Microbiology laboratories grow cultures in conical flasks that must be swirled day and night for weeks at a steady temperature, often below that of the room. They need a floor-standing refrigerated incubator with an orbital shaker inside. Staff arrive with a flask in each hand, so the chamber must open without hands and stay open by itself. Cultures must be visible without opening it. The shaking must stop when the chamber opens, and one failed control must not cook the cultures.

The machine stands unanchored on a level vinyl floor, and must not walk or rock, empty or full. One person rolls it out for cleaning. A broken flask must drain away without reaching the machinery. The chamber is wiped with water and 70% ethanol.

About 300 are needed a year. The maker is a sheet-metal and machining shop. It has no hard moulding tools for casings of this size, and its deburring tumbler takes only small pieces.

| Need | Target or limit |
|---|---|
| Orbit, set by existing protocols | 25 mm across, ±1 mm |
| Speed | 25 to 450 rpm |
| Ware | at least 20 conical flasks, 250 mL, ISO 1773 (85 mm across, 145 mm high) |
| Load on the platform | 30 kg |
| Headroom over the platform, for larger vessels | 300 mm |
| Chamber temperature | 10 °C below the room to 55 °C |
| Floor bay, machine open or shut | 1,200 mm wide, 1,150 mm deep |
| Any edge that users must reach over | 750 mm high at most |
| Empty mass | 250 kg at most |
| Force to open, without hands | 120 N at most |
| Force to shut, by hand | 75 N at most |
| Probe leads and gas lines into the chamber | 20 mm bundle |
| Supply | 120 V, 15 A socket; 12 A running at most |

The designer's answer:

**What the shaking does to the machine**

At 450 rpm on a 12.7 mm radius the acceleration is 47.1² × 0.0127 = 28 m/s². A 30 kg load therefore pulls sideways with about 850 N, once a turn, for weeks. This force decides more than the weight does. I size the drive for 34 kg and 500 rpm, where the pull is 1,180 N, so that the brief's limits are not its edge.

**A chest with a sloping top**

A front door would make users reach past the front flasks to press others into their holders. Flasks go in most easily from above, so the machine is a chest with a lid.

A flat top at the rear height of 807 mm would break the 750 mm reach limit. A flat top at the front height would cut into the air duct, which rises to 700 mm. The top therefore falls 10 degrees towards the user, and its trimmed front edge stands at about 677 mm.

The compressor could stand beside the chamber. Its 150 mm, added to a 1,030 mm cabinet, leaves no air room in a 1,200 mm bay. It goes into the plinth, beside the drive.

**Three cranks under the floor**

One crank would carry the table but let it spin, and would need a second linkage to stop that. Three equal cranks on a 130 mm radius do both jobs. The load acts about 200 mm above the upper bearings, so at the brief's limits it tilts the table with 850 × 0.2 = 170 N m. Over the 195 mm height of the crank triangle that is about 870 N up and down. Double-row 3205 bearings also take each crank's own tilt.

A motor directly under the driven crank would have to give four times the torque at a quarter of the speed, and a 95 mm motor body doesn't fit in the 40 mm between base and bearing plate. It stands to one side instead, and drives through a Z-section belt on 50 and 200 mm pitch diameters. A 2,500 rpm motor then gives up to 625 rpm. Slots in its plate set the belt tension.

The bearing seats are 51.98 mm in steel and 51.96 mm in the aluminium orbit plate, for 52 mm rings. Warmed by 35 °C, aluminium outgrows the ring by about 11 × 10⁻⁶ × 52 × 35 = 0.02 mm, and the tighter seat allows for it.

**Balancing a load that changes**

The table weighs about 15 kg. Balancing it with the full load would leave 850 N when the platform is empty. I balance it with half the design load: (15 + 17) × 12.7 = 406 kg mm. Three steel half-discs, 110 mm in radius and 20 mm thick, give about 136 kg mm each. At 450 rpm about 480 N is left when empty and 365 N with 30 kg. The empty machine then needs a friction coefficient of 480 / 2,160 = 0.22, so its feet have rubber soles.

**A moving column through a wet floor**

A bellows round the column would flex 648,000 times a day at 450 rpm. Instead, a 90 mm column moves freely in an upstand with a 136 mm bore, which leaves 10.3 mm at the closest point. A rubber umbrella on the column hangs down outside the upstand. It clears the upstand by 5 mm sideways at its worst position, and by 1.5 mm above. Nothing rubs, but a little air can pass.

The liner floor falls 1 degree to a rear drain. A 470 mm square hatch lets the drive out upwards.

**Heat and cold**

The chamber has about 2.3 m² of surface. With 20 mm of foam at 0.035 W/m K, and the lid counted as good as the walls, it loses about 4 W/K: 140 W at 55 °C in a 20 °C room. The heater gives 500 W. Cooling by 10 °C takes about 40 W plus the fan, and a 200 W compressor leaves room for warm flasks and lid openings.

Foam 30 mm thick would meet the lid's push rod, whose collar passes 6 mm from the foam on one side. A baffle forms a duct at the rear, where air passes the probe, heater and evaporator. A separate thermostat is wired in series with the heater. A lid switch stops the motor.

**A lid that a foot can open**

The lid weighs an estimated 16 kg and pulls shut with about 61 N m. Without help, a pedal would need some 355 N. Stronger gas springs that always win would need a latch to squeeze the gasket.

I let the springs lose when the lid is shut: 2 × 606 N × 40 mm = 48 N m. The lid's own weight then seals it. The pedal's rod supplies the missing 13 N m, 42 N at a 308 mm lever. Through arms of 305 and 169 mm that is 76 N straight down at the foot, or about 100 N with the return spring.

Lifting to 50 degrees by rod alone would take a stroke of over 300 mm. The rod rises 93 mm, which turns the lid about 16.5 degrees. The springs take over at about 8 and carry it to 60 and hold it there.

**Holding and seeing the flasks**

Twenty-four clamps fit on a 762 × 457 mm platform. Each is two crossed spring strips drawn together by a girdle spring. A smoked acrylic window and an inner glass pane show the flasks. A stoppered port of 22 mm bore takes leads and gas lines.

**What 300 a year allows**

- Cabinet and plinth are laser-cut, rolled, welded and powder-coated. Their corner radii of 40 and 35 mm suit rolling.
- The liner is 1.2 mm stainless steel, welded tight, with 12 mm radii for wiping where the floor meets the front and rear walls.
- The lid's two ABS skins are vacuum formed, which needs only simple tools but asks for draft, rounded edges and openings routed afterwards.
- The bearing plate and orbit plate are each bored in one set-up, so that the crank spacings agree when cold. If both warm by 35 °C, the orbit plate's 225 mm spacing outgrows the other by 11 × 10⁻⁶ × 225 × 35 = 0.09 mm. Whether the bearings take that must be worked out before release, or the orbit plate made of steel. The shafts are turned on two centres and ground.
- Large panels have their edges broken singly, since the tumbler can't take them.

Motor, compressor, fans, heater, supply, bearings, belt, hinge, castors, gas springs and lid gasket are bought.

**Order of assembly**

The plinth is welded first and gets its feet and castors. The drive is built on its bearing plate, then bolted in with motor and belt. Pedal, condenser, compressor and pipes follow. The cabinet is lowered over them, then the electrical tray and the insulated liner. The evaporator is brazed in and the circuit charged before hatch and baffle close. Column, umbrella and platform go in next, then the lid, most of the wiring and the outer panels.

**Check against the brief**

- Orbit: met, 25.4 mm.
- Speed: the top is met by the belt ratio, at 625 rpm; steadiness at 25 rpm is to be tested.
- Ware: met, 24 flasks.
- Load: to be tested over long running. The column sees only about 10 N/mm², but bearing life and the stress in the cranks' grooves are still to be worked out.
- Standing still: to be tested. At 34 kg and 500 rpm I estimate that a foot's load swings by 480 N about 620 N.
- Headroom: met, about 330 mm at the platform's front edge.
- Temperature, and the cut-out after a failed control: to be tested.
- Bay: met, 1,052 mm wide over the port's stopper, and at most about 1,020 mm deep from tread to lid cable with the lid open.
- Front edge: met, 677 mm.
- Mass: met, about 220 kg.
- Opening force: met by calculation with new gas springs, about 100 N. With springs a tenth weaker it rises to about 130 N, which misses the limit, and they take over only at 12 degrees. They must be replaced once 7% weaker, and their maker asked how soon that is.
- Shutting force: not yet shown. I calculate about 56 N, or 65 N with seal friction, but springs a tenth stronger add 2 × 48 × 75 / 742 = 10 N and use up the 75 N. Their highest force must be fixed in the order.
- Leads: met, 22 mm bore.
- Supply: met, 9 A (heater 4.2, compressor 2.8, power supply 2); the compressor's starting surge is to be tested.
- Cleaning: met for liner and platform, whose stainless steel and aluminium resist both liquids; the lid's ABS inner skin is to be tested with ethanol. The acrylic window, outside the chamber and chosen for its low weight, takes water only. This stays open: the buyer must say whether ethanol will reach it, and if so it must be glass.
- View of the cultures: to be tested, since the window is smoked and the chamber has no lamp. If they don't show, one of the two must change.
- Spills, and the stop on opening: to be tested. The drain hose ends on the floor, and a tray for it isn't in the model yet.
- Rolling by one person: to be tested. The castors hang 5 mm off the floor until the feet are screwed up.

design.py (build123d, millimetres) builds the pieces and their assembly, and ends with product, the parts list, where each made piece names the folder of its shop programs. Its other words: bodies: what moves as one, the first standing still; joins: how the copies of a body hold; joints: a tree, each at 0 in the pose drawn; stops: copies that meet at the end of a range; loops: pins that close a linkage; couples: gears, screws, belts and cables; followers: pushed along until they touch; springs: their two ends; order: each copy with the way it comes from, and how far; show: about six seconds of the product at work; bends: pressed aside as the other moves; carries: the load of its use; yearly: how many are made in a year; spec: the ratings, loads, sizes and flows of such a product; harnesses: wires and cables with their ends, holds and runs, cut to length. Part 1 of 4:

FILE: design.py
"""Floor refrigerated incubator orbital shaker. Its rear faces -y, its pedal +y."""
from functools import cache
from math import cos, hypot, radians, sin, sqrt, tan

from build123d import *


CUT = Mode.SUBTRACT
ON_FLOOR = (Align.CENTER, Align.CENTER, Align.MIN)
UP, DOWN, BACK, FORE, LEFT, RIGHT = (0, 0, 1), (0, 0, -1), (0, -1, 0), (0, 1, 0), (-1, 0, 0), (1, 0, 0)


def grid(us, vs, centre=(0, 0)):
    return [(centre[0] + u, centre[1] + v) for v in vs for u in us]


def corners(u, v, centre=(0, 0)):
    return grid((-u, u), (-v, v), centre)


def row(count, pitch):
    return [(k - (count - 1) / 2) * pitch for k in range(count)]


def circle(count, r, start=0):
    return [(r * cos(a), r * sin(a)) for a in (radians(start + 360 * k / count) for k in range(count))]


# Plinth
PLINTH_W, PLINTH_D, PLINTH_R, PLINTH_T, PLINTH_Z = 930, 660, 35, 3, 35
BASE_Z, BASE_T = 72, 8
BASE_TOP = BASE_Z + BASE_T
MEMBER, MEMBER_WALL, MEMBER_Y, MEMBER_X = 40, 3, 188, (-400, 172)  # box section
MEMBER_TOP = BASE_TOP + MEMBER
GUSSET, GUSSET_T, DECK_BOLTS = 70, 8, corners(440, 300)
FEET, FOOT_D, FOOT_H, FOOT_R, SOLE_T = corners(427, 285), 100, 12, 5, 2
FOOT_BOSS_D, FOOT_BOSS_H = 32, 33  # they bring the locknuts 7 under the skirt's edge, where a level spanner reaches
CASTERS, CASTER_HOLES = corners(320, 245), corners(23, 23)
GRILLE, GRILLE_AT, GRILLE_HOLES, GRILLE_WINDOW = (226, 162), (300, 158), corners(105, 75), (192, 124)
GRILLE_SLOT, GRILLE_COUNT, GRILLE_PITCH = (3, 24), (28, 4), (6.75, 31)
SIDE_PANEL, SIDE_AT, SIDE_HOLES = (400, 214), (0, 145), grid((-185, 185), (-88, 92))
HOOD, HOOD_AT = (196, 86, 20), (-24, 42)
HOSE_D, HOSE_BORE, HOSE_Z, DRAIN = 14, 10, 59, (0, -248)
DRAIN_D, DRAIN_BORE, DRAIN_L, DRAIN_FLANGE = 10.6, 7, 55, (30, 2)

# Cabinet
CAB_W, CAB_D, CAB_R, SHEET, DECK_Z, DECK_T, TOP_Z, SLOPE = 1030, 760, 40, 1.5, 255, 2, 807, 10
DECK_TOP, REAR_Y, SIDE_X = DECK_Z + DECK_T, -CAB_D / 2, -CAB_W / 2
SLANT = Location((0, REAR_Y, TOP_Z), (-SLOPE, 0, 0))  # the sloping top, in which rim and lid are drawn
PILOT, CLEAR = 3.3, 4.8  # for 4.2 tapping screws
SERVICE, SERVICE_AT = (870, 378), (0, 513)
SERVICE_HOLES = grid(row(6, 158), (-181, 181)) + grid((-427, 427), row(3, 150))
HINGE_L, HINGE_X, HINGE_SCREW_Z, KNUCKLE, KNUCKLE_R, LEAF = 950, row(7, 147), 788, 12.5, 3.5, 54
GLAND_PLATE, GLAND_HOLES, GLAND_AT, LID_CABLE = (68, 55), corners(26, 20), (403, 737), 10
ROW_Z, DATA_X, RECORDER_X, COOL_X, FUSE_X, CORD_X, BREAKER_X, EARTH_X, BLANK_X = 310, -356, -313, -39, 205, 235, 263, 350, 385
PLUG_X, SPARE_HOLES, BLANK_HOLES, CORD_D = (286, 309, 332), grid((25, 91, 167), (300,)), grid((-20, 20), (0,)), 9
RELAY_AT, RELAY_HOLES = (-353, 713), grid((-24, 24), (0,))
DATA_HOLES, RECORDER_HOLES = grid((-12.5, 12.5), (0,)), grid((-11, 11), (0,))  # D-sub 9 and 5-pin DIN
PORT_AT, PORT_D, PORT_BORE, MAINS_AT, STAT_AT, SIDE_PLUG_AT, ROCKER_CUT = (227, 616), 26, 22, (-322, 737), (-320, 589), (-320, 494), (30, 21)

# Chamber
LINER_X, LINER_BACK, LINER_FRONT, LINER_T, LINER_R, FOAM, RIM_T = 410, -274, 340, 1.2, 12, 20, 2
FLOOR_Z, FALL = DECK_TOP + FOAM + LINER_T, 1
FLOOR = Location((0, LINER_BACK, FLOOR_Z), (FALL, 0, 0)) * Pos(0, -LINER_BACK)  # the floor falls to the drain, under the evaporator
HATCH, HATCH_AT, HATCH_BAR, HATCH_SEAL, COVER_T = 470, (-50, 20), (20, 3), 1.6, 2  # the drive lifts out here; the 2 mm seal is drawn squeezed
COVER, COVER_Z, HATCH_SPAN = HATCH + 2 * HATCH_BAR[0], HATCH_BAR[1] + HATCH_SEAL, HATCH + HATCH_BAR[0]
BAR_STUDS = grid(row(5, HATCH_SPAN / 4)[:-1], (0,), (HATCH_BAR[0] / 2, 0))
HATCH_BARS = [Location(HATCH_AT, 90 * k) * Pos(-HATCH_BAR[0] / 2, HATCH_SPAN / 2) for k in range(4)]
HATCH_STUDS = [tuple((bar * Pos(*stud)).position)[:2] for bar in HATCH_BARS for stud in BAR_STUDS]
WELL_D, WELL_WALL, WELL_Z, WELL_H = 140, 2, 287, 15  # the upstand round the column
BAFFLE_Y, BAFFLE_TOP, BAFFLE_SCREWS = -168, 700, grid((-152,), (330, 650))
RETURN_AT = (-340, 515)  # chamber air enters the duct here, passes probe and bulb, then heater and evaporator, and the fan blows it out
HEATER_AT, HEATER_LEGS, PROBE_AT, BULB_AT = (-200, 640), grid((-30, 30), (0,)), (-365, 640), (-320, 640)
BUSH_PLUG, BUSH_POCKET = (37, 7, 6), 36  # pushed into the foam, it keeps room air off the cold bushes

# Drive: three cranks of one throw, so the orbit is 25.4 across
THROW, DRIVE_Y, CRANK_R = 12.7, 85, 130
CRANKS = circle(3, CRANK_R, -90)
PLATE_T, BEARING_ID, BEARING_OD, BEARING_W, SHOULDER_D, SEAT_BORE = 25, 25, 52, 20.6, 32, 44  # double-row ball bearing 3205, which takes a crank's tilting moment
SEAT_D, ORBIT_SEAT_D, JOURNAL_D = 51.98, 51.96, 24.98  # the load runs round the outer ring, which is pressed in N7, in warm aluminium P7; the inner ring slides on g6 and is clamped
RING_PROUD = 0.2  # the outer rings stand out of their seats, so that the retainers clamp them
WEB_D, WEB_T, WEIGHT_R, WEIGHT_T, KEY = 70, 10, 110, 20, (8, 7, 18)  # the weights balance the table with half its rated load; parallel key DIN 6885
PLATE_TOP, WEB_Z, ORBIT_Z = MEMBER_TOP + PLATE_T, 176, 198
SEAT_DEEP, JOURNAL_TOP, STUD_Z = BEARING_W - RING_PROUD, PLATE_TOP + RING_PROUD, ORBIT_Z - RING_PROUD
RECESS_D, RECESS_Z = 34, 96  # the pulley's end screw is sunk, so that the belt passes between it and the base
SHAFT_END, IDLER_END, STUD_END = RECESS_Z + 0.5, JOURNAL_TOP - BEARING_W + 0.5, STUD_Z + BEARING_W - 0.5
DRIVE_BOLTS = grid((-230, 160), (MEMBER_Y,)) + grid((-65, 65), (-MEMBER_Y,))  # a socket reaches them from the hatch
RETAINER_T, WEIGHT_HOLES = 3, grid((-18,), (-19, 19))
RETAINER_HOLES = [(x + u, y + v) for a in (10, 170) for (x, y), (u, v) in zip(CRANKS, circle(3, 35, a))]  # one each side of a bearing
PULLEY_Z, PULLEY_W, PULLEY_D, MOTOR_PULLEY_D = 91, 18, 204, 54  # pitch diameters 200 and 50
PITCH_W, PITCH_DEEP, BELT_H, BELT_ANGLE = 8.5, 2, 6, 40  # V-belt section Z, drawn with its straight section all round
GROOVE, GROOVE_ANGLE = 9, {PULLEY_D: 38, MOTOR_PULLEY_D: 34}  # ISO 4183, section Z
BELT_Z, KEY_Z, SET_SCREW_Z = PULLEY_Z + PULLEY_W / 2, 109, 114
MOTOR_AT, MOTOR_HOLES, MOTOR_PLATE_T, MOTOR_SHAFT = (-330, DRIVE_Y - CRANK_R), corners(34.8, 34.8), 6, 14  # NEMA 34
MOTOR_BOLTS = corners(35, MEMBER_Y, (MOTOR_AT[0], 0))
COLUMN_D, COLUMN_WALL, COLUMN_BOLTS, CARRIER_Z, CARRIER_T = 90, 5, circle(4, 35.7, 45), 320, 10  # the bolts' shanks centre the column by its bore
BLOCKS, BLOCK_D, BLOCK_H, SUNK = corners(244, 110), 25, 25, (6.6, 13.5)
PLATFORM, PLATFORM_T, PLATFORM_Z = (762, 457), 6, CARRIER_Z + CARRIER_T + BLOCK_H
HAND_HOLE, HAND_HOLES = (30, 76), grid((-244, 244), (0,))
CLAMPS, CLAMP_T, CLAMP_W, PAD_T, GIRDLE_D, GIRDLE_WIRE = grid(row(6, 122), row(4, 110)), 0.5, 20, 3, 4, 0.55
FINGER = [(43.5, CLAMP_T / 2), (43.5, 18), (36.6, 40), (43.5, 56)]  # root, belly, knee and tip, for a 250 mL conical flask ISO 1773

# Cooling circuit
FINS, FIN_T, FIN_PITCH, FIN_H, FIN_HOLE, HOT_ROWS, COLD_ROWS = 62, 0.2, 3, 150, 9.97, 2, 1  # the tubes are expanded into the fins' collars
COIL_D, COIL_WALL, COIL_PITCH, COIL_X, TUBE_X, BEND_X, TAIL, LINE_D, LAP = 10, 0.9, 40, 120, 110, 136, 100, 8, 10
COIL_Z = row(4, COIL_PITCH)
SHROUD_T, SHROUD_X, SHROUD_Y, SHROUD_Z, SHROUD_FOOT, FAN_HOLES, SHROUD_HOLES = 1.5, 97, 29, -85, -95, corners(52.5, 52.5), (-70, 70)
HOT_FAN, COLD_FAN, FAN_BORE, WALL_OFF = 38, 25, 116, 50
CONDENSER, EVAPORATOR = Vector(GRILLE_AT[0], 261, BASE_TOP - SHROUD_Z), Vector(260, LINER_BACK + WALL_OFF, 500)
HOT_IN, HOT_OUT, COLD_OUT, COLD_IN = [c + Vector(-COIL_X, -TAIL, z) for c in (CONDENSER, EVAPORATOR) for z in (COIL_Z[-1], COIL_Z[0])]
COMPRESSOR, COMPRESSOR_HOLES = Vector(315, -40, BASE_TOP), corners(62, 105)
DISCHARGE, SUCTION = Vector(285, -165, HOT_IN.Z), Vector(345, -165, 190)
CAPILLARY_D, DRIER_L, REDUCER_L, LAP_IN = 2.5, 100, 24, Vector(0, LAP, 0)
FAN_LEAD_AT = (350, 600)
LIP_SCREWS = corners(86, 35, (EVAPORATOR.X, EVAPORATOR.Z))
RISER_Y, LAGGING_D = (-362, -309), 28  # the suction line's two upright runs, along which the capillary is soldered
FOLD_X = [HOT_OUT.X + 20 * k for k in range(3)]
SADDLES, SADDLE_HOLE = grid((FOLD_X[1],), (-70, -230)), (0, -16)  # they carry the capillary's three folds

# Pedal
PIVOT, PEDAL_SWING, PEDAL_SHAFT_D, SQUARE, ARM_T, ARM_W = (235, 189), 17, 20, 16, 8, 24
SQUARE_HOLE, SHAFT_FLATS, PEDAL_BUSH_D = (SQUARE, SQUARE, 1), SQUARE - 0.15, 24  # the broached arms slip onto milled squares, and end screws clamp them
TREAD, TREAD_Y, TREAD_Z, TREAD_T, ARM_DROP = (150, 64), 404, 98, 5, 33
LIFT_X, LIFT_NOSE, NOSE_R, ROD_Y, ROD_D, ROD_TOP, ROD_FOOT_H = -447, (-70, 108), 12, -75, 10, 768, 15
ROD_Z, GUIDE_Z, BUSH_D, BUSH_FLANGE, BRACKET_T = LIFT_NOSE[1] + NOSE_R, 680, 14, 3, 4
WIPER = (24, ROD_D, 2)  # it shuts the rod's hole in the rim
BRACKETS, BRACKET_HOLES = [(LIFT_X + 6.5, 1), (-6.5, -1)], grid((24,), (-11, 11))
SPRING_D, SPRING_WIRE, SPRING_L, COLLAR_H = 18, 1.4, 160, 10
SPRING_Z = GUIDE_Z - RIM_T - BUSH_FLANGE - SPRING_L

# Lid, in the slant: y runs forward from the rear edge, z up from the cabinet's top
LID_Z, LID_T, LID_HALF, LID_BACK, LID_FRONT, LID_DRAFT, LID_OPEN = 18, 4, 518, -1, 777, (6, 10, 19), 60
SCOOP = Plane((0, 600, 156.7), RIGHT, (0, sin(radians(7.5)), cos(radians(7.5))))
SCOOP_SIZE, WINDOW_T, WINDOW_ARC = (258, 412), 5, (318, 494)
POCKET, OVAL = Vector(0, 545, 140), Vector(0, 778, 166)
HANDLE_D, HANDLE_END, HANDLE_LEAN, HANDLE_R, HANDLE_TAP = 20, Vector(135, 720, 101), 10, 600, 14
FRAME_T, FRAME_LIP, DOME_T, DOME_TOP, PANE, PANE_CORNER, PANE_T, PANE_Y = 2, 16, 3.5, 88, (440, 250), 20, 3, 320
FRAME_OPENING, DOME_FLANGE, DOME_HOLE = (772, 574), (814, 616), 6  # the liner unscrews from below, and opens the lid's inside
HINGE_LID_Y, LID_GLAND_Z, GASKET, GASKET_WALL = 28, 108, 19, 1
GASKET_H = LID_Z - RIM_T + 0.4  # 19 high when free, the gasket is drawn as the rim squeezes it, by 14%
STRUT_FOOT, STRUT_HEAD, STRUT_EYE = (70, 9.5), (215, 85), 18  # the gas springs stand on the closed rim and lie in the lid
LUG, LUG_HOLES, CHEEK_T, STRUT_SLOT = 14, (-13, 13), 5, (20, 80)
STRUT_PAD, STRUT_BLOCK, STRUT_BLOCK_Y, RIM_HOLE = (4, 104, 40), (25, 96, 12), 96, 36  # welded in the cabinet, they also hold the rim down
STRUT_PAD_X = CAB_W / 2 - SHEET - STRUT_PAD[0] / 2
STRUT_BLOCK_X = STRUT_PAD_X - (STRUT_PAD[0] + STRUT_BLOCK[0]) / 2
STRUT_X = STRUT_BLOCK_X - LUG / 2 - 10
LUG_SCREWS = grid((-STRUT_BLOCK_X, STRUT_BLOCK_X), LUG_HOLES, (0, STRUT_FOOT[0]))
RIM_SCREWS, RIM_EARTH_AT = grid((-STRUT_BLOCK_X, STRUT_BLOCK_X), (STRUT_BLOCK_Y + RIM_HOLE,)), (440, 50)
REED_AT = (447, 140)
PANEL_T, OVERLAY_T, STANDOFF, BOARD_T, KEY_SEAL = 2, 0.5, 12, 1.6, (14, 8, 0.5)
DIGITS = grid(row(3, 72), (9,))
KEYS = [(108, 0)] + [(x + u, -14) for x, _ in DIGITS for u in (-12, 12)]
DISPLAY_BOARD, DISPLAY_HOLES = (236, 56), grid(row(4, 72), (-17,)) + grid((-108, 108), (17,))

# Electrical tray
TRAY_X, TRAY_TOP, TRAY_SCREWS, TRAY_SPACERS, TRAY_GAP = (-480, 110), 612, grid((-380, -60), (-319,)), grid((-380, 95), (560,)), 25
TRAY_Y = LINER_BACK - LINER_T - TRAY_GAP - SHEET
CONTROL_BOARD, CONTROL_AT, CONTROL_HOLES = (170, 100), (-250, 550), corners(80, 45) + grid((0,), (-45, 45))
SUPPLY_AT, SUPPLY_HOLES, TERMINALS_AT, TERMINAL_HOLES, COOL_RELAY_AT = (-250, 405), grid((-114, 114), (0,)), (55, 390), grid((-34, 34), (0,)), (55, 500)
DECK_GROMMETS, GROMMET_HOLE = grid((-5, 370), (-314,)), 14
PLUGS = {"J1": "VIN GND", "J2": "SPEED TACH RUN +24V HOT_FAN +24V ALARM", "J3": "+24V COLD_FAN +24V HEAT +24V COOL PROBE GND LID GND",
         "J4": "TX RX GND RECORD", "J5": "+5V GND DIN CLK LOAD KEYS"}  # the control board's connectors

REAR, SIDE = Plane.XZ.offset(CAB_D / 2), Plane.YZ.offset(SIDE_X)
PLINTH_REAR, PLINTH_FRONT, PLINTH_SIDE = Plane.XZ.offset(PLINTH_D / 2), Plane.XZ.offset(-PLINTH_D / 2), Plane.YZ.offset(-PLINTH_W / 2)


def at(point, axis=UP, x_dir=None):
    """A place whose z points along axis."""
    return Plane(origin=point, x_dir=x_dir, z_dir=axis).location


def slant(x, y, z):
    return (SLANT * Pos(x, y, z)).position


def top_at(y):
    return TOP_Z - (y - REAR_Y) * tan(radians(SLOPE))


def floor_at(y):
    return FLOOR_Z + (y - LINER_BACK) * tan(radians(FALL))


def rod_at(z):
    """Where the push rod crosses the slant at the height z."""
    return LIFT_X, (ROD_Y - REAR_Y - z * sin(radians(SLOPE))) / cos(radians(SLOPE))


HINGE_AT = Vector(0, REAR_Y - KNUCKLE_R, top_at(REAR_Y - KNUCKLE_R) + (LID_Z - KNUCKLE_R) / cos(radians(SLOPE)))
HANDLE_OUT = Vector(cos(radians(HANDLE_LEAN)), *[-sin(radians(HANDLE_LEAN)) / sqrt(2)] * 2)
HANDLE_ENDS = [(Vector(s * HANDLE_END.X, HANDLE_END.Y, HANDLE_END.Z), Vector(s * HANDLE_OUT.X, HANDLE_OUT.Y, HANDLE_OUT.Z)) for s in (-1, 1)]
HANDLE_PATH = [HANDLE_ENDS[0][0], HANDLE_END - HANDLE_OUT * (HANDLE_END.X / HANDLE_OUT.X), HANDLE_END]
LID_GLAND = Plane((GLAND_AT[0], LID_BACK + (LID_GLAND_Z - LID_Z) * tan(radians(LID_DRAFT[1])), LID_GLAND_Z),
                  (0, sin(radians(LID_DRAFT[1])), cos(radians(LID_DRAFT[1]))), (0, -cos(radians(LID_DRAFT[1])), sin(radians(LID_DRAFT[1]))))
STRUT_A, STRUT_B = slant(0, *STRUT_FOOT), slant(0, *STRUT_HEAD)
STRUT_L = (STRUT_B - STRUT_A).length
STROKE = ((STRUT_B - HINGE_AT).rotate(Axis.X, LID_OPEN) + HINGE_AT - STRUT_A).length - STRUT_L
RIM_D = CAB_D / cos(radians(SLOPE))
WELL_Y = [(y - REAR_Y) / cos(radians(SLOPE)) for y in (LINER_BACK, LINER_FRONT)]
DOME_Y = sum(WELL_Y) / 2
DOME_SCREWS = grid(row(4, 240), (-298, 298), (0, DOME_Y)) + corners(397, 120, (0, DOME_Y))
DISCHARGE_PATH = [HOT_IN + LAP_IN, (HOT_IN.X, -215, HOT_IN.Z), (DISCHARGE.X, -215, HOT_IN.Z), DISCHARGE + LAP_IN]
SUCTION_PATH = [COLD_OUT + LAP_IN, *[(COLD_OUT.X, y, z) for y, zs in zip(RISER_Y, ((COLD_OUT.Z, 300), (300, SUCTION.Z))) for z in zs],
                (SUCTION.X, RISER_Y[1], SUCTION.Z), SUCTION + LAP_IN]
BESIDE_Y = [y + (LINE_D + CAPILLARY_D) / 2 + 0.05 for y in RISER_Y]
CAPILLARY_PATH = [COLD_IN - Vector(0, REDUCER_L - 2 * LAP, 0), *[(COLD_IN.X, y, z) for y, zs in zip(BESIDE_Y, ((COLD_IN.Z, 312), (312, HOT_OUT.Z))) for z in zs],
                  *[(x, y, HOT_OUT.Z) for x, ys in zip(FOLD_X[::-1], ((BESIDE_Y[1], -20), (-20, -275), (-275,))) for y in ys],
                  HOT_OUT - Vector(0, DRIER_L - LAP, 0)]


# Features, for use inside a BuildPart

def holes(plane, d, points, reach=10):
    with Locations(plane), Locations(*points):
        Cylinder(d / 2, 2 * reach, mode=CUT)


def windows(plane, size, points, r=2, reach=10):
    with BuildSketch(plane) as s, Locations(*points):
        RectangleRounded(*size, r)
    extrude(s.sketch, reach, both=True, mode=CUT)


def plate(size, r, t, z=0, centre=(0, 0), mode=Mode.ADD):
    with BuildSketch(Plane.XY.offset(z)) as s, Locations(centre):
        RectangleRounded(*size, r)
    extrude(s.sketch, t, mode=mode)


def block(xs, ys, zs, mode=Mode.ADD):
    with Locations((sum(xs) / 2, sum(ys) / 2, sum(zs) / 2)):
        Box(*(abs(b - a) for a, b in (xs, ys, zs)), mode=mode)


def boss(d, start, length, axis=UP, mode=Mode.ADD):
    with Locations(at(start, axis)):
        Cylinder(d / 2, length, align=ON_FLOOR, mode=mode)


def hexagon(flats, z, height):
    with BuildSketch(Plane.XY.offset(z)) as s:
        RegularPolygon(flats / 2, 6, major_radius=False)
    extrude(s.sketch, height)


def turned(*profile, mode=Mode.ADD):
    """Revolves (radius, z) corners about z."""
    with BuildSketch(Plane.XZ) as s:
        Polygon(*profile, align=None)
    revolve(s.sketch, Axis.Z, mode=mode)


def strip(plane, points, t, r):
    """The section of a sheet whose middle runs through points, with inside radius r."""
    with BuildSketch(plane) as s:
        with BuildLine():
            FilletPolyline(*points, radius=r + t / 2)
        trace(line_width=t)
    return s.sketch


def bent(plane, points, t, half, r=None):
    extrude(strip(plane, points, t, r or t), half, dir=plane.z_dir, both=True)


def piped(path, d, bore=0, mode=Mode.ADD):
    with BuildSketch(Plane(path @ 0, z_dir=path % 0)) as s:
        Circle(d / 2)
        if bore:
            Circle(bore / 2, mode=CUT)
    sweep(s.sketch, path, mode=mode)


def rounded_path(points, r):
    with BuildLine() as line:
        FilletPolyline(*points, radius=r)
    return line.wire()


def wrap(w, d, r, t, z, height):
    """One strip rolled round four corners; it is drawn shut round base or deck before its seam is welded and dressed flush."""
    plate((w, d), r, height, z)
    plate((w - 2 * t, d - 2 * t), r - t, height, z, mode=CUT)


def make_tube(points, d, wall, r):
    with BuildPart() as p:
        piped(rounded_path(points, r), d, d - 2 * wall)
    return p.part


def make_ring(outer, inner, height):
    with BuildPart() as p:
        boss(outer, (0, 0, 0), height)
        if inner:
            boss(inner, (0, 0, 0), height, mode=CUT)
    return p.part


# Plinth

def arm_edge(y, side, swing):
    """The height at which the pedal arm's upper (1) or lower (-1) edge crosses y."""
    a = radians(ARM_DROP + swing)
    return PIVOT[1] - (y - PIVOT[0]) * tan(a) + side * ARM_W / 2 / cos(a)


def make_plinth():
    with BuildPart() as p:
        wrap(PLINTH_W, PLINTH_D, PLINTH_R, PLINTH_T, PLINTH_Z, DECK_Z - PLINTH_Z)
        for face in (PLINTH_REAR, PLINTH_FRONT):
            windows(face, GRILLE_WINDOW, [GRILLE_AT])
            holes(face, 4, shifted(GRILLE_HOLES, GRILLE_AT))
        holes(PLINTH_REAR, HOSE_D + 3, [(DRAIN[0], HOSE_Z)])
        stops = arm_edge(PLINTH_D / 2, -1, PEDAL_SWING) - 0.1, arm_edge(PLINTH_D / 2 - PLINTH_T, 1, 0) + 0.1
        windows(PLINTH_FRONT, (ARM_T + 6, stops[1] - stops[0]), [(0, sum(stops) / 2)])  # its ends stop the pedal
        windows(PLINTH_SIDE, (340, 136), [(0, 158)], 6)
        windows(PLINTH_SIDE, (28, 41), [PIVOT], 1.5)
        windows(Plane.YZ.offset(PLINTH_W / 2), (340, 2 * (DECK_Z - BASE_TOP)), [(0, DECK_Z)], 6)  # the compressor is charged and slides out here
        holes(Plane.YZ, 4, shifted(SIDE_HOLES, SIDE_AT), PLINTH_W)
    return p.part


def shifted(points, by, flip=1):
    return [(by[0] + flip * u, by[1] + v) for u, v in points]


CASTER_SCREWS = [q for c in CASTERS for q in shifted(CASTER_HOLES, c)]
BRACKET_SCREWS = [q for x, way in BRACKETS for q in shifted(BRACKET_HOLES, (x, PIVOT[0]), way)]
COMPRESSOR_BOLTS = shifted(COMPRESSOR_HOLES, (COMPRESSOR.X, COMPRESSOR.Y))
CONDENSER_SCREWS = grid(SHROUD_HOLES, (SHROUD_FOOT + 12,), (CONDENSER.X, CONDENSER.Y))
SADDLE_SCREWS = shifted(SADDLES, SADDLE_HOLE)
BASE_SIZE = (PLINTH_W - 2 * PLINTH_T, PLINTH_D - 2 * PLINTH_T)


def make_base():
    with BuildPart() as p:
        plate(BASE_SIZE, PLINTH_R - PLINTH_T, BASE_T)
        holes(Plane.XY, 14, FEET)
        holes(Plane.XY, 10, DRIVE_BOLTS)
        holes(Plane.XY, 8, MOTOR_BOLTS)
        holes(Plane.XY, 6, CASTER_SCREWS + BRACKET_SCREWS + COMPRESSOR_BOLTS + CONDENSER_SCREWS + SADDLE_SCREWS)
        windows(Plane.XY, (24, 66), [(DRAIN[0], DRAIN[1] - 18)], 10)
        windows(Plane.XY, (ARM_T + 8, 50), [(0, BASE_SIZE[1] / 2)], 4)
    return p.part


def make_member(y):
    with BuildPart() as p:
        with BuildSketch(Plane.YZ.offset(MEMBER_X[0])):
            RectangleRounded(MEMBER, MEMBER, 2 * MEMBER_WALL)
            offset(amount=-MEMBER_WALL, mode=CUT)
        extrude(amount=MEMBER_X[1] - MEMBER_X[0])
        holes(Plane.XY, 11, [(u, 0) for u, v in DRIVE_BOLTS if v == y], MEMBER)
        holes(Plane.XY, 9, [(u, 0) for u, v in MOTOR_BOLTS if v == y], MEMBER)
    return p.part


def make_gusset():
    with BuildPart() as p:
        with BuildSketch() as s:
            Polygon((0, 0), (-GUSSET, 0), (-GUSSET, -8), (-8, -GUSSET), (0, -GUSSET), align=None)
            fillet(s.vertices().sort_by_distance((0, 0, 0))[0], PLINTH_R - PLINTH_T)
        extrude(amount=GUSSET_T / 2, both=True)
        holes(Plane.XY, 8, [(DECK_BOLTS[-1][0] - BASE_SIZE[0] / 2, DECK_BOLTS[-1][1] - BASE_SIZE[1] / 2)])
    return p.part


def make_foot():
    with BuildPart() as p:
        boss(FOOT_D, (0, 0, 0), FOOT_H)
        fillet(p.edges().group_by(Axis.Z)[-1], FOOT_R)
        holes(Plane.XY, 12, [(0, 0)], FOOT_H)
    return p.part


def make_foot_boss():
    return make_ring(FOOT_BOSS_D, 12, FOOT_BOSS_H)


def make_sole():
    return make_ring(FOOT_D - 4, 0, SOLE_T)


def make_cover(size, screws, r=4, hole=0):
    with BuildPart() as p:
        plate(size, r, SHEET)
        holes(Plane.XY, CLEAR, screws)
        if hole:
            holes(Plane.XY, hole, [(0, 0)])
    return p.part


def slots(plane, size, points):
    with BuildSketch(plane) as s, Locations(*points):
        SlotOverall(max(size), min(size), rotation=90 * (size[1] > size[0]))
    extrude(s.sketch, 10, both=True, mode=CUT)


def make_grille():
    with BuildPart() as p:
        add(make_cover(GRILLE, GRILLE_HOLES))
        slots(Plane.XY, GRILLE_SLOT, grid(*map(row, GRILLE_COUNT, GRILLE_PITCH)))
    return p.part


def make_side_panel():
    with BuildPart() as p:
        add(make_cover(SIDE_PANEL, SIDE_HOLES, 2))
        slots(Plane.XY, (6, 50), grid(row(14, 12), (0,), (-HOOD_AT[0], HOOD_AT[1])))  # vent
    return p.part


def make_hood():
    x, y, z = HOOD[0] / 2 - SHEET / 2, HOOD[1] / 2 - SHEET / 2, HOOD[2] - SHEET / 2
    with BuildPart() as p:
        bent(Plane.XZ.offset(2), [(-x, 0), (-x, z), (x, z), (x, 0)], SHEET, HOOD[1] / 2 - 2)
        bent(Plane.YZ, [(0, z), (y, z), (y, 0)], SHEET, x - 2.5)
    return p.part


# Cabinet

def make_cabinet():
    with BuildPart() as p:
        wrap(CAB_W, CAB_D, CAB_R, SHEET, DECK_Z, TOP_Z - DECK_Z)
        split(bisect_by=Plane(SLANT).offset(-0.3), keep=Keep.BOTTOM)
        windows(REAR, (SERVICE[0] - 40, SERVICE[1] - 40), [SERVICE_AT], 6)
        holes(REAR, PILOT, shifted(SERVICE_HOLES, SERVICE_AT) + shifted(GLAND_HOLES, GLAND_AT) + shifted(BLANK_HOLES, (BLANK_X, ROW_Z)))
        holes(REAR, 6.6, grid(HINGE_X, (HINGE_SCREW_Z,)))
        holes(REAR, 4.5, shifted(RELAY_HOLES, RELAY_AT) + [(EARTH_X, ROW_Z)])
        holes(REAR, 3.4, shifted(DATA_HOLES, (DATA_X, ROW_Z)) + shifted(RECORDER_HOLES, (RECORDER_X, ROW_Z)))
        holes(REAR, 5, SPARE_HOLES)
        holes(REAR, 38, [GLAND_AT])
        for d, xs in ((15, [RECORDER_X]), (12.3, [FUSE_X]), (20.3, [CORD_X]), (10.3, [BREAKER_X]), (13, PLUG_X)):
            holes(REAR, d, grid(xs, (ROW_Z,)))
        for size, x in (((18, 10), DATA_X), (ROCKER_CUT, COOL_X), ((28, 19), BLANK_X)):
            windows(REAR, size, [(x, ROW_Z)], 0.5)
        windows(SIDE, ROCKER_CUT[::-1], [MAINS_AT], 0.5)
        for d, point in ((PORT_D + 0.4, PORT_AT), (9, STAT_AT), (13, SIDE_PLUG_AT)):
            holes(SIDE, d, [point])
    return p.part


def make_service_panel():
    return make_cover(SERVICE, SERVICE_HOLES)


def make_blanking_plate():
    return make_cover((52, 27), BLANK_HOLES, 8)


def make_gland_plate():
    return make_cover(GLAND_PLATE, GLAND_HOLES, hole=20.3)


def make_deck():
    with BuildPart() as p:
        plate((CAB_W - 2 * SHEET, CAB_D - 2 * SHEET), CAB_R - SHEET, DECK_T)
        windows(Plane.XY, (HATCH, HATCH), [HATCH_AT], 10)
        holes(Plane.XY, 9, DECK_BOLTS)
        holes(Plane.XY, 24, [DRAIN])
        holes(Plane.XY, BUSH_D, [(LIFT_X, ROD_Y)])
        holes(Plane.XY, GROMMET_HOLE, DECK_GROMMETS)
        holes(Plane.XY, 8.7, TRAY_SCREWS)
        slots(Plane.XY, (LAGGING_D, LAGGING_D + 50), [(COLD_IN.X, RISER_Y[1] - 25)])  # the cabinet is lowered over the cooling lines
    return p.part


def make_rim():
    y = REAR_Y + SHEET + 0.1 + RIM_T / 2
    with BuildPart() as p:
        with BuildSketch(Plane(SLANT)):
            with Locations((0, RIM_D / 2)):
                RectangleRounded(CAB_W, RIM_D, CAB_R)
            Rectangle(935, 20, mode=CUT)
            with Locations((0, sum(WELL_Y) / 2)):
                RectangleRounded(2 * LINER_X, WELL_Y[1] - WELL_Y[0], 1, mode=CUT)
        extrude(amount=RIM_T)
        end = slant(0, 20, RIM_T / 2)
        bent(Plane.YZ, [(y, HINGE_SCREW_Z - 16), (y, top_at(y) + RIM_T / 2 / cos(radians(SLOPE))), (end.Y, end.Z)], RIM_T, 465)
        holes(REAR, 8.7, grid(HINGE_X, (HINGE_SCREW_Z,)))
        holes(Plane(SLANT), 5.5, RIM_SCREWS + LUG_SCREWS)
        holes(Plane(SLANT), 4.5, [RIM_EARTH_AT])
        holes(Plane(SLANT), ROD_D + 4, [rod_at(RIM_T / 2)])
        holes(Plane(SLANT), 12.3, [REED_AT])
    return p.part


def make_trim():
    with BuildPart() as p:
        plate((CAB_W + 11, RIM_D + 11), CAB_R + 5.5, 9, -4, (0, RIM_D / 2))
        fillet(p.edges().filter_by(Plane.XY), 3)
        plate((CAB_W + 2, RIM_D + 2), CAB_R + 1, 4 + RIM_T, -4, (0, RIM_D / 2), CUT)
        plate((CAB_W - 8, RIM_D - 8), CAB_R - 4, 9, -4, (0, RIM_D / 2), CUT)
        block((-HINGE_L / 2 - 2, HINGE_L / 2 + 2), (-10, 20), (-10, 10), CUT)
    return p.part


WALL_GROMMETS = [(COLD_IN.X, COLD_IN.Z), (COLD_OUT.X, COLD_OUT.Z), FAN_LEAD_AT]
WALL_BUSHES = shifted(HEATER_LEGS, HEATER_AT) + [PROBE_AT, BULB_AT]
WALL_Y = LINER_BACK - LINER_T  # chamber and insulation


def make_liner():
    back, front = LINER_BACK - LINER_T / 2, LINER_FRONT + LINER_T / 2
    wall, floor = Plane.XZ.offset(-back), [(y, floor_at(y) - LINER_T / 2) for y in (back, front)]
    with BuildPart() as p:
        bent(Plane.YZ, [(back, top_at(LINER_BACK)), *floor, (front, top_at(LINER_FRONT + LINER_T))], LINER_T, LINER_X, LINER_R)
        windows(Plane(FLOOR), (HATCH, HATCH), [HATCH_AT])
        holes(Plane(FLOOR), DRAIN_BORE, [DRAIN])
        holes(wall, GROMMET_HOLE, WALL_GROMMETS)
        holes(wall, 12.3, WALL_BUSHES)
        holes(wall, CLEAR, LIP_SCREWS + TRAY_SPACERS)
    return p.part


def make_liner_side(port=False):
    ys = WALL_Y, LINER_FRONT + LINER_T
    with BuildPart() as p:
        with BuildSketch(Plane.YZ) as s:
            Polygon(*[(y, floor_at(y) - LINER_T) for y in ys], *[(y, top_at(y)) for y in ys[::-1]], align=None)
            fillet(s.vertices().sort_by(Axis.Y)[:2], LINER_R + LINER_T)
        extrude(amount=LINER_T / 2, both=True)
        holes(Plane.YZ, PILOT, BAFFLE_SCREWS)
        if port:
            holes(Plane.YZ, PORT_D + 0.4, [PORT_AT])
    return p.part


FOAM_X, FOAM_Y = LINER_X + LINER_T, (WALL_Y - FOAM, LINER_FRONT + LINER_T + FOAM)


def make_floor_foam():
    with BuildPart() as p:
        block((-FOAM_X, FOAM_X), (LINER_BACK, LINER_FRONT), (0, FOAM))
        windows(Plane.XY, (HATCH, HATCH), [HATCH_AT], 10, FOAM)
        holes(Plane.XY, DRAIN_FLANGE[0] + 4, [DRAIN], FOAM)
    return p.part


def make_hatch_bar():
    with BuildPart() as p:
        Box(HATCH_SPAN, *HATCH_BAR)
        holes(Plane.XY, 4, BAR_STUDS)
    return p.part


def make_hatch_seal():
    with BuildPart() as p:
        plate((COVER, COVER), 4, HATCH_SEAL, centre=HATCH_AT)
        windows(Plane.XY, (HATCH, HATCH), [HATCH_AT])
        holes(Plane.XY, 4.5, HATCH_STUDS)
    return p.part


def make_hatch_cover():
    with BuildPart() as p:
        plate((COVER, COVER), 4, COVER_T, centre=HATCH_AT)
        holes(Plane.XY, 5, HATCH_STUDS)
        holes(Plane.XY, WELL_D + 0.4, [(0, DRIVE_Y + 0.1)])
    return p.part


def make_hatch_foam():
    with BuildPart() as p:
        plate((HATCH - 4, HATCH - 4), 10, FOAM, centre=HATCH_AT)
        holes(Plane.XY, WELL_D + 4, [(0, DRIVE_Y)], FOAM)
    return p.part


def make_upstand():
    return make_ring(WELL_D, WELL_D - 2 * WELL_WALL, WELL_H)


def make_bush_plug():
    return make_ring(*BUSH_PLUG)


def make_wall_foam(rear=False):
    y = FOAM_Y[0] if rear else FOAM_Y[1] - FOAM
    with BuildPart() as p:
        block((-FOAM_X, FOAM_X), (y, y + FOAM), (DECK_TOP, top_at(y + FOAM) - 3))
        if rear:
            holes(Plane.XZ.offset(-y), 22, WALL_GROMMETS + LIP_SCREWS + TRAY_SPACERS, FOAM)
            holes(Plane.XZ.offset(-y), BUSH_POCKET, WALL_BUSHES, FOAM)
    return p.part


def make_side_foam(port=False):
    with BuildPart() as p:
        with BuildSketch(Plane.YZ):
            Polygon(*[(y, DECK_TOP) for y in FOAM_Y], *[(y, top_at(y) - 3) for y in FOAM_Y[::-1]], align=None)
        extrude(amount=FOAM / 2, both=True)
        holes(Plane.YZ, 12, BAFFLE_SCREWS, FOAM)
        if port:
            holes(Plane.YZ, PORT_D + 0.4, [PORT_AT], FOAM)
    return p.part


def make_drain():
    return make_bush(*DRAIN_FLANGE, DRAIN_D, DRAIN_L, DRAIN_BORE)


PORT_L, PORT_FLANGE = -SIDE_X - LINER_X + 3, (32, 2)


def make_port():
    with BuildPart() as p:
        add(make_bush(*PORT_FLANGE, PORT_D, PORT_L, PORT_BORE))
    return p.part


def make_baffle():
    x, y, low, high = LINER_X - 0.1 - LINER_T / 2, BAFFLE_Y - LINER_T / 2, FLOOR_Z + 6, BAFFLE_TOP - 6
    with BuildPart() as p:
        bent(Plane.XY.offset((low + high) / 2), [(-x, y + 28), (-x, y), (x, y), (x, y + 28)], LINER_T, (high - low) / 2)
        bent(Plane.YZ, [(y, low), (y, BAFFLE_TOP), (LINER_BACK + 1, BAFFLE_TOP)], LINER_T, x - 3)
        holes(Plane.YZ, CLEAR, BAFFLE_SCREWS, LINER_X)
        face, fan = Plane.XZ.offset(-y), (EVAPORATOR.X, EVAPORATOR.Z)
        slots(face, (6, 54), grid(row(10, 9), row(2, 58), fan))
        slots(face, (6, 66), grid(row(2, 99), (0,), fan))
        holes(face, 11, shifted(FAN_HOLES, fan))
        slots(face, (8, 66), grid(row(7, 13), row(4, 74), RETURN_AT))
        windows(face, (COVER + 6, 10), [(HATCH_AT[0], low)])
    return p.part


def make_tray():
    y, x, z = TRAY_Y + SHEET / 2, TRAY_X[0] + SHEET / 2, DECK_TOP + SHEET / 2
    face = Plane.XZ.offset(-y)
    with BuildPart() as p:
        bent(Plane.XY.offset((TRAY_TOP + 290) / 2), [(x, -345), (x, y), (TRAY_X[1], y)], SHEET, (TRAY_TOP - 290) / 2)
        bent(Plane.YZ.offset(-222), [(-335, z), (y, z), (y, 300)], SHEET, 200)
        holes(Plane.XY.offset(z), 7, TRAY_SCREWS)
        holes(face, CLEAR, TRAY_SPACERS)
        holes(Plane.YZ.offset(x), 10.3, [STAT_AT])
        holes(face, 4.2, shifted(CONTROL_HOLES, CONTROL_AT))
        holes(face, PILOT, shifted(SUPPLY_HOLES, SUPPLY_AT) + shifted(TERMINAL_HOLES, TERMINALS_AT) + shifted(RELAY_HOLES, COOL_RELAY_AT))
    return p.part


def make_board(size, screws):
    with BuildPart() as p:
        plate(size, 2, BOARD_T)
        holes(Plane.XY, 3.2, screws)
    return p.part


# Drive and platform

def bearing_seats(d, cranks):
    """Three seats in the top face, z = 0, with the tapped holes of their retainer."""
    holes(Plane.XY, d, shifted(CRANKS, cranks), SEAT_DEEP)
    holes(Plane.XY, SEAT_BORE, shifted(CRANKS, cranks), PLATE_T)
    holes(Plane.XY, 5, shifted(RETAINER_HOLES, cranks), PLATE_T)


def three_lobes(r, t):
    with BuildSketch() as s:
        RegularPolygon(CRANK_R, 3, rotation=-90)
        offset(amount=r)
    extrude(s.sketch, t)


def make_bearing_plate():
    y = MEMBER_Y + MEMBER / 2
    with BuildPart() as p:
        with BuildSketch() as s:
            Polygon((-85, -y), (85, -y), (85, 0), (173, 130), (173, y), (-245, y), (-245, 165), (-173, 130), (-85, 0), align=None)
            fillet(s.vertices(), 12)
        extrude(amount=-PLATE_T)
        bearing_seats(SEAT_D, (0, DRIVE_Y))
        holes(Plane.XY, 11, DRIVE_BOLTS, PLATE_T)
    return p.part


def make_orbit_plate():
    with BuildPart() as p:
        three_lobes(38, -PLATE_T)
        bearing_seats(ORBIT_SEAT_D, (0, 0))
        holes(Plane.XY, 8, COLUMN_BOLTS, PLATE_T)
    return p.part


def make_retainer():
    with BuildPart() as p:
        three_lobes(35, RETAINER_T)
        holes(Plane.XY, SEAT_BORE + 2, CRANKS)
        holes(Plane.XY, 5.5, RETAINER_HOLES)
        holes(Plane.XY, 100, [(0, 0)])
    return p.part


END_TAP, RELIEF = 20, (24.4, 2)  # the M10 thread in each end of a shaft, and the groove at which grinding ends


def end_hole(start, axis, tap, depth):
    """A blind tapped hole with its drill's run-out and point."""
    core = {6: 5, 8: 6.8, 10: 8.5}[tap] / 2
    with BuildPart() as p:
        turned((0, 0), (tap / 2, 0), (tap / 2, depth), (core, depth), (core, depth + tap / 2), (0, depth + tap / 2 + core * tan(radians(20))))
    add(at(start, axis) * p.part, mode=CUT)


def make_shaft(end):
    with BuildPart() as p:
        boss(JOURNAL_D, (0, 0, end), JOURNAL_TOP - end)
        boss(SHOULDER_D, (0, 0, JOURNAL_TOP), WEB_Z - JOURNAL_TOP)
        boss(WEB_D, (0, 0, WEB_Z), WEB_T)
        boss(SHOULDER_D, (THROW, 0, WEB_Z + WEB_T), STUD_Z - WEB_Z - WEB_T)
        boss(JOURNAL_D, (THROW, 0, STUD_Z), STUD_END - STUD_Z)
        chamfer([e for e in p.edges() if round(e.center().Z, 1) in (end, STUD_END)], 1)
        for x, z in ((0, JOURNAL_TOP - RELIEF[1]), (THROW, STUD_Z)):
            add(Pos(x, 0, z) * make_ring(SHOULDER_D, *RELIEF), mode=CUT)
        end_hole((0, 0, end), UP, 10, END_TAP)
        end_hole((THROW, 0, STUD_END), DOWN, 10, END_TAP)
        holes(Plane.XY.offset(WEB_Z), 6.6, WEIGHT_HOLES, WEB_T)
        if end == SHAFT_END:
            with BuildSketch(Plane.YZ.offset(BEARING_ID / 2 - 4)), Locations((0, KEY_Z)):
                SlotOverall(KEY[2], KEY[0], rotation=90)
            extrude(amount=5, mode=CUT)
    return p.part


def make_counterweight():
    with BuildPart() as p:
        with BuildSketch() as s:
            Circle(WEIGHT_R)
            split(bisect_by=Plane.YZ, keep=Keep.BOTTOM)
            Circle(32)
            fillet(s.vertices().filter_by(lambda v: abs(v.X) < 0.1), 5)
            Circle(SHOULDER_D / 2 + 0.25, mode=CUT)
        extrude(amount=-WEIGHT_T)
        holes(Plane.XY, 6, WEIGHT_HOLES, WEIGHT_T)
    return p.part


def vee(d, depth, angle):
    """The section of the belt or its groove on a pulley of diameter d, as (radius, z) corners."""
    wide, narrow = [PITCH_W / 2 + (PITCH_DEEP - h) * tan(radians(angle / 2)) for h in (0, depth)]
    return [(d / 2, BELT_Z - wide), (d / 2 - depth, BELT_Z - narrow), (d / 2 - depth, BELT_Z + narrow), (d / 2, BELT_Z + wide)]


SPACER_H, HUB_TOP, KEYWAY_TOP = 6, JOURNAL_TOP - BEARING_W, BEARING_ID / 2 + 3.3
PULLEY, MOTOR_PULLEY = (PULLEY_D, BEARING_ID + 0.03, 50, HUB_TOP - SPACER_H), (MOTOR_PULLEY_D, MOTOR_SHAFT + 0.03, 36, 119)  # rim, bore, hub and its top


def make_pulley(d, bore, hub, top):
    with BuildPart() as p:
        turned((bore / 2, PULLEY_Z), (d / 2, PULLEY_Z), *vee(d, GROOVE, GROOVE_ANGLE[d]), (d / 2, PULLEY_Z + PULLEY_W), (hub / 2, PULLEY_Z + PULLEY_W), (hub / 2, top), (bore / 2, top))
        if d == PULLEY_D:
            block((0, KEYWAY_TOP), (-KEY[0] / 2, KEY[0] / 2), (PULLEY_Z, top), CUT)
            boss(RECESS_D, (0, 0, PULLEY_Z), RECESS_Z - PULLEY_Z, mode=CUT)
        else:
            boss(5, (0, 0, SET_SCREW_Z), hub, RIGHT, CUT)
    return p.part


def make_motor_plate():
    with BuildPart() as p:
        plate((120, 2 * MEMBER_Y + MEMBER), 8, MOTOR_PLATE_T)
        holes(Plane.XY, 73.4, [(0, MOTOR_AT[1])])
        holes(Plane.XY, 5, shifted(MOTOR_HOLES, (0, MOTOR_AT[1])))
        slots(Plane.XY, (29, 9), shifted(MOTOR_BOLTS, (-MOTOR_AT[0], 0)))  # belt tension
    return p.part


def make_carrier():
    x, y = BLOCKS[-1]
    with BuildPart() as p:
        with BuildSketch() as s:
            RectangleRounded(2 * x + 50, 2 * y + 50, 25)
            with Locations(*grid((-x, x), (0,))):
                RectangleRounded(260, 2 * y - 90, 40, mode=CUT)
        extrude(amount=CARRIER_T)
        holes(Plane.XY, 9, COLUMN_BOLTS)
        holes(Plane.XY, 7, BLOCKS)
    return p.part


def make_mounting_block():
    return make_ring(BLOCK_D, 6, BLOCK_H)


def make_clamp_pad():
    return make_ring(66, 14, PAD_T)


def make_platform():
    with BuildPart() as p:
        plate(PLATFORM, 12, PLATFORM_T)
        holes(Plane.XY, 5, CLAMPS)
        slots(Plane.XY, HAND_HOLE, HAND_HOLES)
        with Locations(Plane.XY.offset(PLATFORM_T)), Locations(*BLOCKS):
            CounterSinkHole(SUNK[0] / 2, SUNK[1] / 2, counter_sink_angle=90)
    return p.part


def make_clamp():
    with BuildPart() as p:
        bent(Plane.XZ, [(-r, z) for r, z in FINGER[::-1]] + FINGER, CLAMP_T, CLAMP_W / 2, 5)
        holes(Plane.XY, 5.5, [(0, 0)])
    return p.part


COLUMN_Z, COLUMN_TOP = ORBIT_Z + PLATE_T, CARRIER_Z
BOOT_T, BOOT_H, BOOT_Z = 2, 12, WELL_Z + WELL_H + 1.5  # it orbits with the column, just clear of the upstand, and sheds spills outside it
COLLAR_R, SKIRT_R = COLUMN_D / 2 + BOOT_T / 2 - 0.2, WELL_D / 2 + THROW + 6
BOOT = [(SKIRT_R + 1, -7), (SKIRT_R, BOOT_T / 2), (COLLAR_R, BOOT_T / 2), (COLLAR_R, BOOT_H)]

def make_column():
    return make_ring(COLUMN_D, COLUMN_D - 2 * COLUMN_WALL, COLUMN_TOP - COLUMN_Z)


def make_boot():
    with BuildPart() as p:
        revolve(strip(Plane.XZ, BOOT, BOOT_T, 1), Axis.Z)
    return p.part


# Coils: condenser and evaporator are built from the same tails, hairpins and return bends

U_HALF = COIL_PITCH / 2
CAPILLARY = (CAPILLARY_PATH, CAPILLARY_D, 0.8, 8)  # path, diameter, wall and bend radius
COIL_TAIL = ([(TUBE_X, 0, 0), (-COIL_X, 0, 0), (-COIL_X, -TAIL, 0)], COIL_D, COIL_WALL, U_HALF)
HAIRPIN = ([(TUBE_X, 0, -U_HALF), (-COIL_X, 0, -U_HALF), (-COIL_X, 0, U_HALF), (TUBE_X, 0, U_HALF)], COIL_D, COIL_WALL, U_HALF - 0.01)
RETURN_BEND = ([(TUBE_X - LAP, 0, -U_HALF), (BEND_X, 0, -U_HALF), (BEND_X, 0, U_HALF), (TUBE_X - LAP, 0, U_HALF)], LINE_D, 0.8, U_HALF - 0.01)
DISCHARGE_LINE, SUCTION_LINE = [(path, LINE_D, 0.8, 2.5 * LINE_D) for path in (DISCHARGE_PATH, SUCTION_PATH)]
REDUCER_BORE = CAPILLARY_D + 0.1


def make_reducer():
    return make_ring(LINE_D, REDUCER_BORE, REDUCER_L)


def tubes(rows):
    """Where the tubes cross the fins, as (y, z), in their order along the pipe, from the bottom up."""
    return [(COIL_PITCH * j, z) for k, z in enumerate(COIL_Z) for j in range(rows)[::(-1) ** k]]


def make_fins(rows):
    xs = [x - FIN_T / 2 for x in row(FINS, FIN_PITCH)]
    with BuildPart() as p:
        block((xs[0], -xs[0]), (-U_HALF, rows * COIL_PITCH - U_HALF), (-FIN_H / 2, FIN_H / 2))
        with Locations(*[(x + (FIN_T + FIN_PITCH) / 2, (rows - 1) * U_HALF, 0) for x in xs[:-1]]):
            Box(FIN_PITCH - FIN_T, rows * COIL_PITCH, FIN_H - 2 * FIN_T, mode=CUT)
        with Locations(Plane.YZ), Locations(*tubes(rows)):
            Cylinder(FIN_HOLE / 2 + FIN_T, -2 * xs[0])
        holes(Plane.YZ, FIN_HOLE, tubes(rows), COIL_X)
    return p.part


def shroud_holes(rows, y):
    holes(Plane.YZ, COIL_D + 0.1, tubes(rows), COIL_X)
    holes(Plane.XZ.offset(-y), FAN_BORE, [(0, 0)])
    holes(Plane.XZ.offset(-y), PILOT, FAN_HOLES)


def make_shroud():
    y, z, front = SHROUD_T / 2 - SHROUD_Y, SHROUD_Z + SHROUD_T / 2, HOT_ROWS * COIL_PITCH - U_HALF
    with BuildPart() as p:
        bent(Plane.XY, [(-SHROUD_X, front), (-SHROUD_X, y), (SHROUD_X, y), (SHROUD_X, front)], SHROUD_T, FIN_H / 2)
        bent(Plane.YZ, [(y, 0), (y, z), (SHROUD_FOOT, z)], SHROUD_T, 85)
        shroud_holes(HOT_ROWS, y)
        holes(Plane.XY.offset(z), 6.6, shifted(CONDENSER_SCREWS, (-CONDENSER.X, -CONDENSER.Y)))
    return p.part


def make_evaporator_shroud():
    """A channel that stands on the rear wall by both cheeks; its fan faces the chamber."""
    y, wall = SHROUD_Y - SHROUD_T / 2, SHROUD_T / 2 - WALL_OFF
    cheek = [(SHROUD_X, y), (SHROUD_X, wall), (SHROUD_X - 19, wall)]
    with BuildPart() as p:
        bent(Plane.XY, [(-u, v) for u, v in cheek[::-1]] + cheek, SHROUD_T, FIN_H / 2)
        shroud_holes(COLD_ROWS, y)
        holes(Plane.XZ.offset(-wall), PILOT, shifted(LIP_SCREWS, (-EVAPORATOR.X, -EVAPORATOR.Z)))
    return p.part


def make_capillary_bracket():
    high = HOT_OUT.Z - BASE_TOP
    with BuildPart() as p:
        bent(Plane.YZ, [(0, high + 3), (0, SHROUD_T / 2), (-26, SHROUD_T / 2)], SHROUD_T, 27)
        holes(Plane.XY, 6.6, [SADDLE_HOLE])
        slots(Plane.XZ, (REDUCER_BORE, REDUCER_BORE + 10), [(x - FOLD_X[1], high + 5) for x in FOLD_X])
    return p.part


# Pedal

def square_hole():
    windows(Plane.YZ, SQUARE_HOLE[:2], [(0, 0)], SQUARE_HOLE[2])


def make_pedal_arm():
    heel = TREAD_Y - TREAD[1] / 2
    edge = lambda y, side: (y, arm_edge(y, side, 0))
    outline = [edge(PIVOT[0], -1), edge(heel + 9, -1), (heel + 48, TREAD_Z - 9), (heel + 48, TREAD_Z), (heel, TREAD_Z), edge(heel, 1), edge(PIVOT[0], 1)]
    with BuildPart() as p:
        with BuildSketch(Plane.YZ):
            Polygon(*shifted(outline, (-PIVOT[0], -PIVOT[1])), align=None)
            Circle(17)
        extrude(amount=ARM_T / 2, both=True)
        square_hole()
    return p.part


def make_tread():
    with BuildPart() as p:
        with BuildSketch():
            SlotOverall(*TREAD)
        extrude(amount=TREAD_T)
        slots(Plane.XY, (6, 40), grid((-45, -25, 25, 45), (0,)))
    return p.part


def make_lift_arm():
    nose = LIFT_NOSE[0] - PIVOT[0], LIFT_NOSE[1] - PIVOT[1]
    with BuildPart() as p:
        with BuildSketch(Plane.YZ):
            with BuildLine():
                Polyline((0, 0), (nose[0] + 190, nose[1] - 12), (nose[0], nose[1] - 2))
            trace(line_width=19)
            Circle(17)
            with Locations(nose):
                Circle(NOSE_R)
        extrude(amount=ARM_T / 2, both=True)
        square_hole()
    return p.part


PEDAL_SHAFT_X, PEDAL_TAP = (LIFT_X - ARM_T / 2 + 0.3, ARM_T / 2 - 0.3), 17


def make_pedal_shaft():
    with BuildPart() as p:
        boss(PEDAL_SHAFT_D, (PEDAL_SHAFT_X[0], 0, 0), PEDAL_SHAFT_X[1] - PEDAL_SHAFT_X[0], RIGHT)
        for x, way in zip(PEDAL_SHAFT_X, (1, -1)):
            with BuildSketch(Plane.YZ.offset(x)):
                Circle(PEDAL_SHAFT_D)
                Rectangle(SHAFT_FLATS, SHAFT_FLATS, mode=CUT)
            extrude(amount=way * (ARM_T - 0.3), mode=CUT)
            end_hole((x, 0, 0), (way, 0, 0), 8, PEDAL_TAP)
    return p.part


def make_pedal_bracket():
    m, high = BRACKET_T / 2, PIVOT[1] - BASE_TOP
    with BuildPart() as p:
        bent(Plane.XZ, [(m, high + 20), (m, m), (42, m)], BRACKET_T, 20)
        holes(Plane.YZ, PEDAL_BUSH_D - 0.1, [(0, high)])
        holes(Plane.XY, 6.6, BRACKET_HOLES)
    return p.part


def make_bush(flange, flange_t, d, length, bore):
    with BuildPart() as p:
        turned((bore / 2, flange_t), (flange / 2, flange_t), (flange / 2, 0), (d / 2, 0), (d / 2, -length), (bore / 2, -length))
    return p.part


def make_rod_bush():
    r, bore = BUSH_D / 2 - 0.05, ROD_D / 2 + 0.25
    with BuildPart() as p:
        turned((bore, BUSH_FLANGE), (10, BUSH_FLANGE), (10, 0), (r, 0), (r, -DECK_T - 0.1), (r + 0.45, -DECK_T - 0.1), (r - 0.3, -10), (bore, -10))
        block((0, 12), (-1.5, 1.5), (-12, 12), CUT)
    return p.part


ROD_FOOT_D, ROD_SEAT, ROD_SEAT_D = 26, 12, ROD_D - 0.2
ROD_L = ROD_TOP - ROD_Z - ROD_FOOT_H + ROD_SEAT


def make_rod_foot():
    with BuildPart() as p:
        boss(ROD_FOOT_D, (0, 0, 0), ROD_FOOT_H)
        boss(ROD_SEAT_D, (0, 0, ROD_FOOT_H), ROD_SEAT, DOWN, CUT)
    return p.part


def make_push_rod():
    with BuildPart() as p:
        boss(ROD_D, (0, 0, 0), ROD_L)
        chamfer(p.edges().filter_by(GeomType.CIRCLE), 1)
    return p.part


def make_return_spring():
    return make_ring(SPRING_D, SPRING_D - 2 * SPRING_WIRE, SPRING_L)


def make_rod_wiper():
    return make_ring(*WIPER)
